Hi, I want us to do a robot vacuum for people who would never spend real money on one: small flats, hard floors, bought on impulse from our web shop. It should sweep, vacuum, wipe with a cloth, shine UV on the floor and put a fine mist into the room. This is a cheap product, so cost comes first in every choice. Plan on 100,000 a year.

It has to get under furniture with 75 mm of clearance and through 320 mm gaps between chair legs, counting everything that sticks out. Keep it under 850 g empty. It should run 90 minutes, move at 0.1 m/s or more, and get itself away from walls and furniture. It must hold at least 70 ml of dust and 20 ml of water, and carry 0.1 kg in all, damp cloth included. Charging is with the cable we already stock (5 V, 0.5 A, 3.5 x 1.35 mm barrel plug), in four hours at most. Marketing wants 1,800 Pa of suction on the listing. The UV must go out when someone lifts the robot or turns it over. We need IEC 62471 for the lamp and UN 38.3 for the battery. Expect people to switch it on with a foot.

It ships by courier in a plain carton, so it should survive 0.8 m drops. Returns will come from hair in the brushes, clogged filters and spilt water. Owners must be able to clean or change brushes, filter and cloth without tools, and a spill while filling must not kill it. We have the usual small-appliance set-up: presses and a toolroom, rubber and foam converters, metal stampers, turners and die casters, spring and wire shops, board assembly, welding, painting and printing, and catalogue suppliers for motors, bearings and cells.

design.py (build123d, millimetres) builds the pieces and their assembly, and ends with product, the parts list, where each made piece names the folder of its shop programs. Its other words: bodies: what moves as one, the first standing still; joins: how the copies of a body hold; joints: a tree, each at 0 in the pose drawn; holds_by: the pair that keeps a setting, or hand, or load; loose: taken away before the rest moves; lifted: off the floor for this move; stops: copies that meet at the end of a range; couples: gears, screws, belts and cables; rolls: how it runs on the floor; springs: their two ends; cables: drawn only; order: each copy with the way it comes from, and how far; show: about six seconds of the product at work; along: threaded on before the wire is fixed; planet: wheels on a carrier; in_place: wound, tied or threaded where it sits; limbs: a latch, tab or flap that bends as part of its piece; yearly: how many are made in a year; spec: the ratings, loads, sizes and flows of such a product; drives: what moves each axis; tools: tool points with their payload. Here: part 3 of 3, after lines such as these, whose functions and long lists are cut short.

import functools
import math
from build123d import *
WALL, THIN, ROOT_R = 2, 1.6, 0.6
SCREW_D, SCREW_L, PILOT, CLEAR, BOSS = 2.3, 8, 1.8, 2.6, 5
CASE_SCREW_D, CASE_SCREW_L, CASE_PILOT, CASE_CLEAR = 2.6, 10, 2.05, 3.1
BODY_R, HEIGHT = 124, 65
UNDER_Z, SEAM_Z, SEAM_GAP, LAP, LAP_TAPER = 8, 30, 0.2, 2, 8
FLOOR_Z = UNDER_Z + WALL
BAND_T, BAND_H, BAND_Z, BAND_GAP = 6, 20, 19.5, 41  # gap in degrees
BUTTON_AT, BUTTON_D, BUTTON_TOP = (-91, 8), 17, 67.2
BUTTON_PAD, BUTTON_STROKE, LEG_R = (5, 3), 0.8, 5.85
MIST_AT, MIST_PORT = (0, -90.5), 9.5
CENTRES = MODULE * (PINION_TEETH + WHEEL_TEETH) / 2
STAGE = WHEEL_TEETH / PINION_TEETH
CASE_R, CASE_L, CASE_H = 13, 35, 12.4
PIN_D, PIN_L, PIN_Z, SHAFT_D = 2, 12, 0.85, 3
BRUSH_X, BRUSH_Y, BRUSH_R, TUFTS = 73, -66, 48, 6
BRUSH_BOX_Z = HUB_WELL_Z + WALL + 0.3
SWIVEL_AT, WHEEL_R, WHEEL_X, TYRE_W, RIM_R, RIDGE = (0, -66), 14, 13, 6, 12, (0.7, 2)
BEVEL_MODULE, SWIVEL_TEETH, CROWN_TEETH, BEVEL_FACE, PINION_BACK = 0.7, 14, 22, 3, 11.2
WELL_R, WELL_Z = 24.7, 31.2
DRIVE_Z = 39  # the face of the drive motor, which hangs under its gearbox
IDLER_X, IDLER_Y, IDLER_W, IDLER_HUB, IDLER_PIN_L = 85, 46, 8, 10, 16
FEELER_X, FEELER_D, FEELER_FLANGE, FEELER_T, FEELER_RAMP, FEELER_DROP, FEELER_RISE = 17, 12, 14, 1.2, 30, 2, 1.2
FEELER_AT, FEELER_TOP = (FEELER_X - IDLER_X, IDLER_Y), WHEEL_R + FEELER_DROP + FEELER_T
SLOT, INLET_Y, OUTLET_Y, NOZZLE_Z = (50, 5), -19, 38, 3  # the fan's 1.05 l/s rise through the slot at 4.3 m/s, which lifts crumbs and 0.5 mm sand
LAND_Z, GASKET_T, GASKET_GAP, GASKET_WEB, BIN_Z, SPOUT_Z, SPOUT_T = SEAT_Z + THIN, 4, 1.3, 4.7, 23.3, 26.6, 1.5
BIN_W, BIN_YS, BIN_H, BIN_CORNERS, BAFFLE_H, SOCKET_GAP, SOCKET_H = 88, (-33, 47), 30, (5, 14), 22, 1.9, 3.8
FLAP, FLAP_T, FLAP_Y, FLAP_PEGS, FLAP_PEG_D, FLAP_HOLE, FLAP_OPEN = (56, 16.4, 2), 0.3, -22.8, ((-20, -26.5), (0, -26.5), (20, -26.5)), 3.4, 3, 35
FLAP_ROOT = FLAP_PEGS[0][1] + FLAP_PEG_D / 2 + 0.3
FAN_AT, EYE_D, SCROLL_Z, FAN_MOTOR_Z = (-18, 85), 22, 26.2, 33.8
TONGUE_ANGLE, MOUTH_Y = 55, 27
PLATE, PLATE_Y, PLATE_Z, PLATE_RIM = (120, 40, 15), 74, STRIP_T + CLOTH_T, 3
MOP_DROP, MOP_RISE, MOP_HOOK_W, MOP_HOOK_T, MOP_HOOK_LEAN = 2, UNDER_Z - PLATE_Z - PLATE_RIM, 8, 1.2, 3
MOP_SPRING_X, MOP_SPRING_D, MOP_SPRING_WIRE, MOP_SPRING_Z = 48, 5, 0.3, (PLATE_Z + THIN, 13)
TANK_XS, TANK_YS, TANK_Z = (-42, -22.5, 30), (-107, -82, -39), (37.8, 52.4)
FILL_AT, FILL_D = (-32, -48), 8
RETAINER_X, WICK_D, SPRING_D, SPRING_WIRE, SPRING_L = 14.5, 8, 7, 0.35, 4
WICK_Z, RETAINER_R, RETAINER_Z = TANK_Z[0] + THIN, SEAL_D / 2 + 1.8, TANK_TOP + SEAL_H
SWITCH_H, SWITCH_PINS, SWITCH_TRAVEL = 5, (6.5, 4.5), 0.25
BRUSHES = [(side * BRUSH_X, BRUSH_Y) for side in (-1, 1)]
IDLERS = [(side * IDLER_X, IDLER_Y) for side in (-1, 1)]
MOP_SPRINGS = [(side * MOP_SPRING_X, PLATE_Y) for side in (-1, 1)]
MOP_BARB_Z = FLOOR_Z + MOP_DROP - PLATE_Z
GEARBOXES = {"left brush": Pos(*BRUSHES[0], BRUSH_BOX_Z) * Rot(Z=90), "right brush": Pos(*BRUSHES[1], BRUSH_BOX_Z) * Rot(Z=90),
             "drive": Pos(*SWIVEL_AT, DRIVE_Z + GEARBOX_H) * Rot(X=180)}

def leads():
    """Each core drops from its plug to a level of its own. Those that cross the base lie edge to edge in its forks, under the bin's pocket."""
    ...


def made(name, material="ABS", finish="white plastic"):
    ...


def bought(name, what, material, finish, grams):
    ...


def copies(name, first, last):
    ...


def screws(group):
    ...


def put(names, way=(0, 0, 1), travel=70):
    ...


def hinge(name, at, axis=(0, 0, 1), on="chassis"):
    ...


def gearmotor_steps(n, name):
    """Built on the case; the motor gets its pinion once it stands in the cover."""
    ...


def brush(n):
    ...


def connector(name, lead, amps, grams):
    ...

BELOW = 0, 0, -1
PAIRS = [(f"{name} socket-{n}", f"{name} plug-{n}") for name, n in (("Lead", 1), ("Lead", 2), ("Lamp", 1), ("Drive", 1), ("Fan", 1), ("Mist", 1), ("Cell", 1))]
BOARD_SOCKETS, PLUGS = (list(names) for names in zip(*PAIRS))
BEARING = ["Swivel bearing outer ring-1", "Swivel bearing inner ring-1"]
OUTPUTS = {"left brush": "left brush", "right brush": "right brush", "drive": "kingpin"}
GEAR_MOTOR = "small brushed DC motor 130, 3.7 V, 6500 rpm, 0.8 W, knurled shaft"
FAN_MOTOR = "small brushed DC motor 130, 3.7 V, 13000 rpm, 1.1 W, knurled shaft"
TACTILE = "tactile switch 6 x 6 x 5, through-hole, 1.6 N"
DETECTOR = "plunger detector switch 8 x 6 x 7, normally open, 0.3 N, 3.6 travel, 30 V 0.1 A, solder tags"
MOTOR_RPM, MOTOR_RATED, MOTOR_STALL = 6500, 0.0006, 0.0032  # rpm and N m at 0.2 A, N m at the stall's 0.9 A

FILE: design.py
BRUSH_RATIO, CROWN_RATIO = STAGE ** 3, CROWN_TEETH / SWIVEL_TEETH


def geared_drive(joint, n, ratio, efficiency, **more):
    return {"joint": joint, "by": [f"Gear motor-{n}", f"Gear motor shaft-{n}"], "rated": round(MOTOR_RATED * ratio * efficiency, 3),
            "peak": round(MOTOR_STALL * ratio * efficiency, 3), "speed": round(6 * MOTOR_RPM / ratio), "brake": False, **more}


def running(time, seconds, wheels, heading):
    return {"move": {"wheel axle": wheels, "kingpin": heading + wheels * CROWN_RATIO, "left brush": 720 * time, "right brush": -720 * time, "fan": 720 + 2900 * time},
            "seconds": seconds, "steady": True}


product = {
    "name": "Robot vacuum cleaner with UV lamp and mist",
    "yearly": 100000,
    "pieces": {
        **made("Base"), **made("Top shell"), **made("Lid"),
        **made("Grille", finish="black plastic"), **made("Button", finish="black plastic"),
        **made("Band", "foam", "#1c181c foam"),
        **made("Gear case", "acetal (POM)"), **made("Gear cover", "acetal (POM)"),
        **made("Output gear", "acetal (POM)"), **made("Compound gear", "acetal (POM)"), **made("Motor pinion", "acetal (POM)"),
        **made("Motor strap", "galvanised steel DX51D", "zinc steel"), **made("Motor pad", "foam", "black foam"),
        **made("Brush shaft", "stainless steel 304", "stainless steel"), **made("Brush hub", "PP", "black plastic"),
        **made("Felt washer", "felt", "grey felt"),
        **made("Kingpin", "stainless steel 304", "stainless steel"), **made("Axle", "stainless steel 304", "stainless steel"),
        **made("Carrier", "acetal (POM)", "black plastic"), **made("Carrier cover", "acetal (POM)", "black plastic"),
        **made("Swivel pinion", "acetal (POM)"), **made("Crown gear", "acetal (POM)"),
        **made("Drive wheel", "acetal (POM)"), **made("Tyre", "silicone", "dark grey rubber"),
        **made("Idler wheel", "PP", "black plastic"), **made("Idler hood"), **made("Floor feeler", "acetal (POM)"),
        **made("Fan housing", finish="black plastic"), **made("Fan cover", finish="black plastic"), **made("Impeller", "acetal (POM)", "black plastic"),
        **made("Bin gasket", "foam", "black foam"), **made("Dust bin", "PP", "black plastic"), **made("Bin cover", "PP", "black plastic"),
        **made("Filter frame"), **made("Filter", "felt", "white felt"),  # a polyester nonwoven
        **made("Floor lip", "silicone", "dark grey rubber"), **made("Bin flap", "silicone", "dark grey rubber"),
        **made("Mop plate"), **made("Mop spring", "stainless steel 304", "stainless steel"),
        **made("Hook strip", "fabric", "white fabric"), **made("Mop cloth", "felt", "white felt"),  # nylon hook tape, and a nonwoven cloth
        **made("Tank", "PP"), **made("Tank cover", "PP"), **made("Disc retainer"), **made("Tank gasket", "foam", "black foam"),
        **made("Wick spring", "stainless steel 304", "stainless steel"),
        **made("Disc seal", "silicone", "white rubber"), **made("Fill plug", "silicone", "white rubber"),
        **made("Cell clamp"), **made("Cell pad", "foam", "black foam"),
        **made("Main board", "FR4", "green plastic"), **made("UV lamp board", "FR4", "green plastic"),
        "Gear pin": {"bought": f"ISO2338 {PIN_D}x{PIN_L}"},
        "Idler pin": {"bought": f"ISO2338 {PIN_D}x{IDLER_PIN_L}"},

        "Swivel bearing outer ring": {"bought": "BEARING 688"}, "Swivel bearing inner ring": {"bought": "BEARING 688"},
        "Button pad": {"bought": "FOOT {}x{}".format(*BUTTON_PAD)},
        "Screw": {"bought": f"TAPPING {SCREW_D}x{SCREW_L}"},
        "Case screw": {"bought": f"TAPPING {CASE_SCREW_D}x{CASE_SCREW_L}"},
        **bought("Gear motor", GEAR_MOTOR, "steel", "zinc steel", 16.6), **bought("Gear motor shaft", GEAR_MOTOR, "steel", "steel", 0.27),
        **bought("Fan motor", FAN_MOTOR, "steel", "zinc steel", 16.6), **bought("Fan motor shaft", FAN_MOTOR, "steel", "steel", 0.27),
        **bought("Suppression capacitor", "ceramic disc capacitor 100 nF 50 V, sleeved leads", "ceramic", "#c8782a plastic", 0.1),
        **bought("Bristle tuft", "tuft of nylon bristles 2.5 x 42", "PA6", "black plastic", 0.15),
        **bought("Wick", "cotton humidifier wick 8 x 16", "felt", "white felt", 0.1),
        **bought("Atomiser disc", "piezo mesh atomiser disc 16 mm, 110 kHz, 1.2 W", "stainless steel", "stainless steel", 0.9),
        **bought("Cell", "18650 lithium-ion cell 3.7 V 1.5 Ah, sleeved, with protection board and thermistor", "steel", "#2a62c8 plastic", 43),
        **bought("Tactile switch", TACTILE, "PA6", "black plastic", 0.25), **bought("Switch plunger", TACTILE, "acetal (POM)", "grey plastic", 0.03),
        **bought("Charging socket", "DC barrel socket 3.5 x 1.35, upright, for boards, 12 V 1 A", "PA6", "black plastic", 0.6),
        **bought("Status LED", "LED 3 mm red on a spacer, 2 V 5 mA", "epoxy", "#a01818 plastic", 0.2),
        **bought("Floor switch", DETECTOR, "PA6", "black plastic", 0.4), **bought("Floor switch plunger", DETECTOR, "acetal (POM)", "white plastic", 0.02),
        **connector("Lead", "left brush", 2, 0.2), **connector("Lamp", "lamp", 2, 0.3), **connector("Drive", "drive", 2, 0.25),
        **connector("Cell", "cell", 3, 0.45), **connector("Fan", "fan", 3, 0.35), **connector("Mist", "mist", 1, 0.07),
        **bought("Lamp window", "quartz glass window 22 x 12 x 1", "glass", "clear", 0.6),
    },
    "bodies": {
        "chassis": ["Base-1"],
        "swivel": ["Carrier-1", "Carrier cover-1", BEARING[1], *screws("carrier")],
        "wheel axle": ["Axle-1", "Crown gear-1", *copies("Drive wheel", 1, 2), *copies("Tyre", 1, 2)],
        "kingpin": ["Kingpin-1", "Output gear-3", "Swivel pinion-1"],
        **{name: [f"Brush shaft-{n}", f"Output gear-{n}", *brush(n)] for n, name in ((1, "left brush"), (2, "right brush"))},
        **{name + " second gear": [f"Compound gear-{2 * n - 1}"] for n, name in enumerate(GEARBOXES, 1)},
        **{name + " first gear": [f"Compound gear-{2 * n}"] for n, name in enumerate(GEARBOXES, 1)},
        **{name + " rotor": [f"Gear motor shaft-{n}", f"Motor pinion-{n}"] for n, name in enumerate(GEARBOXES, 1)},
        "feeler": ["Floor feeler-1", "Floor switch plunger-1"],
        "left idler": ["Idler wheel-1"], "right idler": ["Idler wheel-2"],
        "fan": ["Fan motor shaft-1", "Impeller-1"],
        "button": ["Button-1", "Button pad-1", "Switch plunger-1"],
        "mop": ["Mop plate-1", *copies("Hook strip", 1, 2)],
        "cloth": ["Mop cloth-1"],
    },
    "joins": [
        ["Band-1", "Top shell-1", "glue"],  # it only lies over the base, so that the shells can be parted
        ["Lid-1", "Top shell-1", "snap"],  # the user pulls the lid off, and then lifts out the bin or the fill plug
        ["Button pad-1", "Button-1", "glue"], ["Button pad-1", "Switch plunger-1", "rests"], ["Floor switch plunger-1", "Floor feeler-1", "rests"],
        [BEARING[0], "Base-1", "press"], [BEARING[1], "Carrier-1", "press"], ["Floor switch-1", "Idler hood-1", "press"],
        *[[f"Gear pin-{k}", f"{half}-{(k + 1) // 2}", "press"] for k in range(1, 7) for half in ("Gear case", "Gear cover")],
        *[[f"Motor pinion-{n}", f"Gear motor shaft-{n}", "press"] for n in (1, 2, 3)],
        *[[f"Suppression capacitor-{n}", f"Gear motor-{n}", "solder"] for n in (1, 2, 3)], ["Suppression capacitor-4", "Fan motor-1", "solder"],
        *[[f"Motor pad-{n}", f"Gear motor-{n}", "glue"] for n in (1, 2, 3)], ["Motor pad-4", "Fan motor-1", "glue"],
        *[[f"{piece}-{n}", f"Brush shaft-{n}", "press"] for n in (1, 2) for piece in ("Output gear", "Brush hub")],
        *[[f"Bristle tuft-{k + 1}", f"Brush hub-{k // TUFTS + 1}", "overmould"] for k in range(2 * TUFTS)],
        *[[f"Felt washer-{n}", "Base-1", "glue"] for n in (1, 2)],
        ["Output gear-3", "Kingpin-1", "press"], ["Swivel pinion-1", "Kingpin-1", "press"], ["Crown gear-1", "Axle-1", "press"],
        *[[f"Drive wheel-{n}", other, "press"] for n in (1, 2) for other in ("Axle-1", f"Tyre-{n}")],  # the tyre is stretched over the ridge
        ["Impeller-1", "Fan motor shaft-1", "press"], *[[f"Bin gasket-{n}", "Top shell-1", "glue"] for n in (1, 2)],
        ["Bin flap-1", "Dust bin-1", "press"],  # it is stretched over the pegs
        ["Bin cover-1", "Dust bin-1", "snap"], ["Filter-1", "Filter frame-1", "glue"], ["Floor lip-1", "Base-1", "snap"],
        *[[f"Hook strip-{n}", "Mop plate-1", "glue"] for n in (1, 2)],
        ["Tank cover-1", "Tank-1", "weld"], ["Fill plug-1", "Tank cover-1", "press"], ["Cell pad-1", "Cell clamp-1", "glue"], ["Lamp window-1", "Base-1", "glue"],
        *[[part, "Main board-1", "solder"] for part in ("Tactile switch-1", "Charging socket-1", "Status LED-1", *BOARD_SOCKETS)],
        # The plugs have friction locks, and are pulled by hand
        *[[plug, socket, "press"] for socket, plug in PAIRS],
    ],
    "joints": [
        # The carrier turns in the base, about the kingpin's axis; its angle is counted from the kingpin
        hinge("kingpin", (*SWIVEL_AT, DRIVE_Z)), hinge("swivel", (*SWIVEL_AT, WELL_Z), on="kingpin"), hinge("wheel axle", (*SWIVEL_AT, WHEEL_R), (1, 0, 0), "swivel"),
        hinge("left brush", (*BRUSHES[0], BRUSH_BOX_Z)), hinge("right brush", (*BRUSHES[1], BRUSH_BOX_Z)),
        *[hinge(f"{name} {part}", (box * Pos(k * CENTRES, 0, CASE_H / 2)).position) for name, box in GEARBOXES.items() for k, part in enumerate(("second gear", "first gear", "rotor"), 1)],
        hinge("left idler", (*IDLERS[0], WHEEL_R), (1, 0, 0)), hinge("right idler", (*IDLERS[1], WHEEL_R), (1, 0, 0)),
        # The floor holds the feeler up; when the robot is lifted, the switch's spring pushes it out
        {"name": "feeler", "type": "slide", "on": "chassis", "moves": "feeler", "at": [*FEELER_AT, FLOOR_Z], "axis": [0, 0, 1], "range": [-FEELER_DROP, FEELER_RISE],
         "holds_by": "load", "lifted": True},
        hinge("fan", (*FAN_AT, FAN_MOTOR_Z)),
        {"name": "button", "type": "slide", "on": "chassis", "moves": "button", "at": [*BUTTON_AT, HEIGHT], "axis": [0, 0, -1], "range": [0, SWITCH_TRAVEL],
         "holds_by": ["Switch plunger-1", "Tactile switch-1"]},
        {"name": "mop", "type": "slide", "on": "chassis", "moves": "mop", "at": [0, PLATE_Y, UNDER_Z], "axis": [0, 0, 1], "range": [-MOP_DROP, MOP_RISE],
         "holds_by": "load", "lifted": True},
        # The cloth is peeled off the hooks
        {"name": "cloth", "type": "slide", "on": "mop", "moves": "cloth", "at": [0, PLATE_Y, PLATE_Z], "axis": [0, 0, -1], "range": [0, 10], "loose": True},
    ],
    "stops": [{"joint": "feeler", "at": -FEELER_DROP, "between": ["Floor feeler-1", "Base-1"]}, {"joint": "feeler", "at": FEELER_RISE, "between": ["Floor feeler-1", "Idler hood-1"]},
              {"joint": "mop", "at": -MOP_DROP, "between": ["left mop hook", "Base-1"]}, {"joint": "mop", "at": MOP_RISE, "between": ["Mop plate-1", "Base-1"]}],
    "springs": [{"copy": f"Mop spring-{n}", "from": ["mop", [*spot, MOP_SPRING_Z[0]]], "to": ["chassis", [*spot, MOP_SPRING_Z[1]]]} for n, spot in enumerate(MOP_SPRINGS, 1)],
    "limbs": [{"name": "flap", "of": "Bin flap-1", "box": [[-FLAP[0], FLAP_ROOT, -1], [FLAP[0], 0, 1]], "at": [0, FLAP_ROOT, BIN_Z + BAFFLE_H + FLAP_T / 2],
               "axis": [1, 0, 0], "range": [0, FLAP_OPEN]},
              *[{"name": name + " mop hook", "of": "Mop plate-1", "box": [[side * PLATE[0] / 2 - 3, -MOP_HOOK_W, PLATE_RIM], [side * PLATE[0] / 2 + 3, MOP_HOOK_W, MOP_BARB_Z + 3]],
                 "at": [side * (PLATE[0] - MOP_HOOK_T) / 2, PLATE_Y, PLATE_Z + PLATE_RIM], "axis": [0, side, 0], "range": [0, 6]} for name, side in (("left", -1), ("right", 1))]],
    "couples": [
        {"follows": "swivel", "drive": "wheel axle", "ratio": -CROWN_RATIO, "between": ["Swivel pinion-1", "Crown gear-1"], "planet": True},
        *[couple for n, (name, output) in enumerate(OUTPUTS.items(), 1) for couple in (
            {"follows": name + " second gear", "drive": output, "ratio": -STAGE, "between": [f"Compound gear-{2 * n - 1}", f"Output gear-{n}"]},
            {"follows": name + " first gear", "drive": name + " second gear", "ratio": -STAGE, "between": [f"Compound gear-{2 * n}", f"Compound gear-{2 * n - 1}"]},
            {"follows": name + " rotor", "drive": name + " first gear", "ratio": -STAGE, "between": [f"Motor pinion-{n}", f"Compound gear-{2 * n}"]})],
    ],
    # One motor drives both wheels and swivel: when the body is blocked and the tyres slip, the pinion walks the carrier round.
    "drives": [
        geared_drive("kingpin", 3, BRUSH_RATIO, 0.78),
        geared_drive("left brush", 1, BRUSH_RATIO, 0.78), geared_drive("right brush", 2, BRUSH_RATIO, 0.78),
        {"joint": "fan", "by": ["Fan motor-1", "Fan motor shaft-1"], "rated": 0.00055, "peak": 0.0037, "speed": 6 * 11000, "brake": False},
    ],
    "tools": [{"on": "Dust bin-1", "at": [0, 0, BIN_Z + THIN], "payload_kg": 0.1}],  # dust, water and a damp cloth, all taken at the bin
    # The robot goes the way that the carrier points
    "rolls": {"along": [0, -1, 0], "wheels": [["wheel axle", "Tyre-1"], ["wheel axle", "Tyre-2"], ["left idler", "Idler wheel-1"], ["right idler", "Idler wheel-2"]], "driven_by": "wheel axle"},
    # VBAT, 3.7 V from the cell through its protection board, lead "cell" (24 AWG, 3 A; the third core is the thermistor) and a resettable fuse: 0.8 A mean.
    #   The controller starts the motors softly and in turn, and cuts one that stalls within 0.2 s: 2.3 A at most, for that moment.
    # VBUS, 5 V 0.5 A from the charging socket: feeds the linear charger (0.45 A) through a resettable fuse, and locks the motors out.
    # Drive motor: H-bridge with its own shunt, lead "drive", 0.2 A, 0.9 A stalled. The shunt senses jammed wheels. At a wall the tyres slip and the swivel
    #   turns away unaided; to free a wedged robot, the controller also backs for a second in every twenty.
    # Brush motors: one low-side switch with its own shunt, leads "left brush" and "right brush", 0.1 A each; the right one's cores are crossed at its motor.
    # Fan motor: low-side switch with its own shunt, lead "fan", 0.3 A, 1.5 A jammed.
    # Atomiser: tapped coil and coupling capacitor, about 75 V peak to peak at 110 kHz, lead "mist", 0.35 A in bursts; the controller finds the resonance at a shunt,
    #   and holds 1 W by the pulse width.
    # UV lamp: VBAT through the floor switch (yellow cores) and a low-side switch, lead "lamp", 0.05 A; its board steps that up. When the robot is lifted, the feeler opens
    #   the floor switch, which cuts the lamp without the controller and tells it to stop the motors; a tilt switch cuts the lamp when it is turned over.
    # The button is on the main board; a press stops every output.
    "cables": leads(),
    "order": [
        *[step for n, name in enumerate(GEARBOXES, 1) for step in gearmotor_steps(n, name)],
        {"group": "axle", "steps": [{"put": ["Axle-1"]}, put("Crown gear-1", (-1, 0, 0), 30), put("Drive wheel-1", (-1, 0, 0), 10), put("Drive wheel-2", (1, 0, 0), 10),
                                    put("Tyre-1", (-1, 0, 0), 10), put("Tyre-2", (1, 0, 0), 10)]},
        *[{"group": f"idler {n}", "steps": [{"put": [f"Idler wheel-{n}"]}, put(f"Idler pin-{n}", (1, 0, 0), 20)]} for n in (1, 2)],
        # The impeller is pressed on while the motor's rear end is still bare for the anvil
        {"group": "blower", "steps": [{"put": ["Fan cover-1"]}, put(["Fan motor-1", "Fan motor shaft-1"]), put("Impeller-1", BELOW, 20), put("Motor pad-4"), put("Motor strap-4"),
                                      put(screws("fan strap")), put("Suppression capacitor-4")]},
        {"group": "left hood", "steps": [{"put": ["Idler hood-1"]}, put(["Floor switch-1", "Floor switch plunger-1"], BELOW, 20)]},
        {"group": "mop", "steps": [{"put": ["Mop plate-1"]}, put(copies("Hook strip", 1, 2), BELOW, 10), put(copies("Mop spring", 1, 2), travel=10)]},
        {"group": "button", "steps": [{"put": ["Button-1"]}, put("Button pad-1", BELOW, 15)]},
        {"group": "clamp", "steps": [{"put": ["Cell clamp-1"]}, put("Cell pad-1", BELOW, 20)]},
        {"group": "disc", "steps": [{"put": ["Disc seal-1"]}, put("Atomiser disc-1", travel=10)]},
        {"group": "mist unit", "steps": [{"put": ["Tank-1"]}, put("Tank cover-1"), put("Wick spring-1"), put("Wick-1"), put("@disc"), put("Disc retainer-1"), put(screws("retainer")),
                                         put(copies("Tank gasket", 1, 2))]},
        {"group": "board", "steps": [{"put": ["Main board-1"]}, put(["Tactile switch-1", "Switch plunger-1"]), put(["Charging socket-1", "Status LED-1"]),
                                     put(BOARD_SOCKETS, BELOW, 10)]},
        {"group": "filter", "steps": [{"put": ["Filter frame-1"]}, put("Filter-1", (0, -1, 0), 10)]},
        {"group": "bin", "steps": [{"put": ["Dust bin-1"]}, put("Bin flap-1"), put("@filter"), put("Bin cover-1")]},
        *[{"group": f"brush {n}", "steps": [{"put": brush(n)[1:]}, put(brush(n)[:1], BELOW, 10)]} for n in (1, 2)],  # the hub is moulded round the tufts
        {"put": ["Base-1"]},
        *[step for name in GEARBOXES for step in (put(f"@{name} gearmotor"), put(screws(name)))],
        put(BEARING, BELOW), put("Carrier-1", BELOW), put("Swivel pinion-1", BELOW), put("@axle", BELOW), put("Carrier cover-1", BELOW), put(screws("carrier"), BELOW),
        put("@idler 1"), put("@idler 2"), put("Floor feeler-1"), put("@left hood"), put("Idler hood-2"), put(screws("hoods")),
        put("Floor lip-1"), put("Lamp window-1"), put("UV lamp board-1"), put(screws("lamp")),
        put("Cell-1"), put("@clamp"), put(screws("cell")),
        put("Fan housing-1"), put(screws("fan housing")), put("@blower"), put(screws("fan cover")),
        put("@mist unit"), put(screws("tank")), put("@board"), put(screws("board")),
        put(PLUGS, (1, 0, 0), 8),  # in the open base, the cell's last; no lead goes to the top shell
        put("@button"), put("Grille-1"), put("Top shell-1"), put(copies("Case screw", 1, 6), BELOW), put(copies("Bin gasket", 1, 2)),
        {"put": ["Band-1"], "in_place": "wound"}, put("@mop", BELOW, 20), put(copies("Felt washer", 1, 2), BELOW, 15),
        put("@bin"), put("Fill plug-1"), put("Lid-1"), put("@brush 1", BELOW, 15), put("@brush 2", BELOW, 15), put("Mop cloth-1", BELOW, 10),
    ],
    "show": [
        {"move": {"button": SWITCH_TRAVEL}, "seconds": 0.3},
        {"move": {"button": 0, "fan": 720, "flap": FLAP_OPEN}, "light": True, "seconds": 0.4},
        running(2.2, 2.2, 1080, 0), running(4.2, 2, 1080, 360), running(5.7, 1.5, 1800, 360),
    ],
    "spec": {"size": [2 * (BODY_R + BAND_T), None, HEIGHT], "grams": 750, "volts": 3.7, "watts": 2.9, "run_hours": 1.5,
             # No heaters: the mist is cold, and these are estimates of the disc's own warming
             "hot": {"Atomiser disc-1": 45, "Wick-1": 40, "Wick spring-1": 35},
             "flows": [{"of": "air", "bar": 0.018, "in": [0, INLET_Y, FLOOR_Z], "out": [FAN_AT[0] + 26, FAN_AT[1] + MOUTH_Y - 1, (LAND_Z + SCROLL_Z) / 2],
                        "open": {"flap": FLAP_OPEN}, "bore": 3},
                       {"of": "water", "bar": 0, "in": [*FILL_AT, TANK_Z[1] - 1], "out": [MIST_AT[0] + WICK_D / 2 + 1.5, MIST_AT[1], WICK_Z + 2], "bore": 2}]},
}
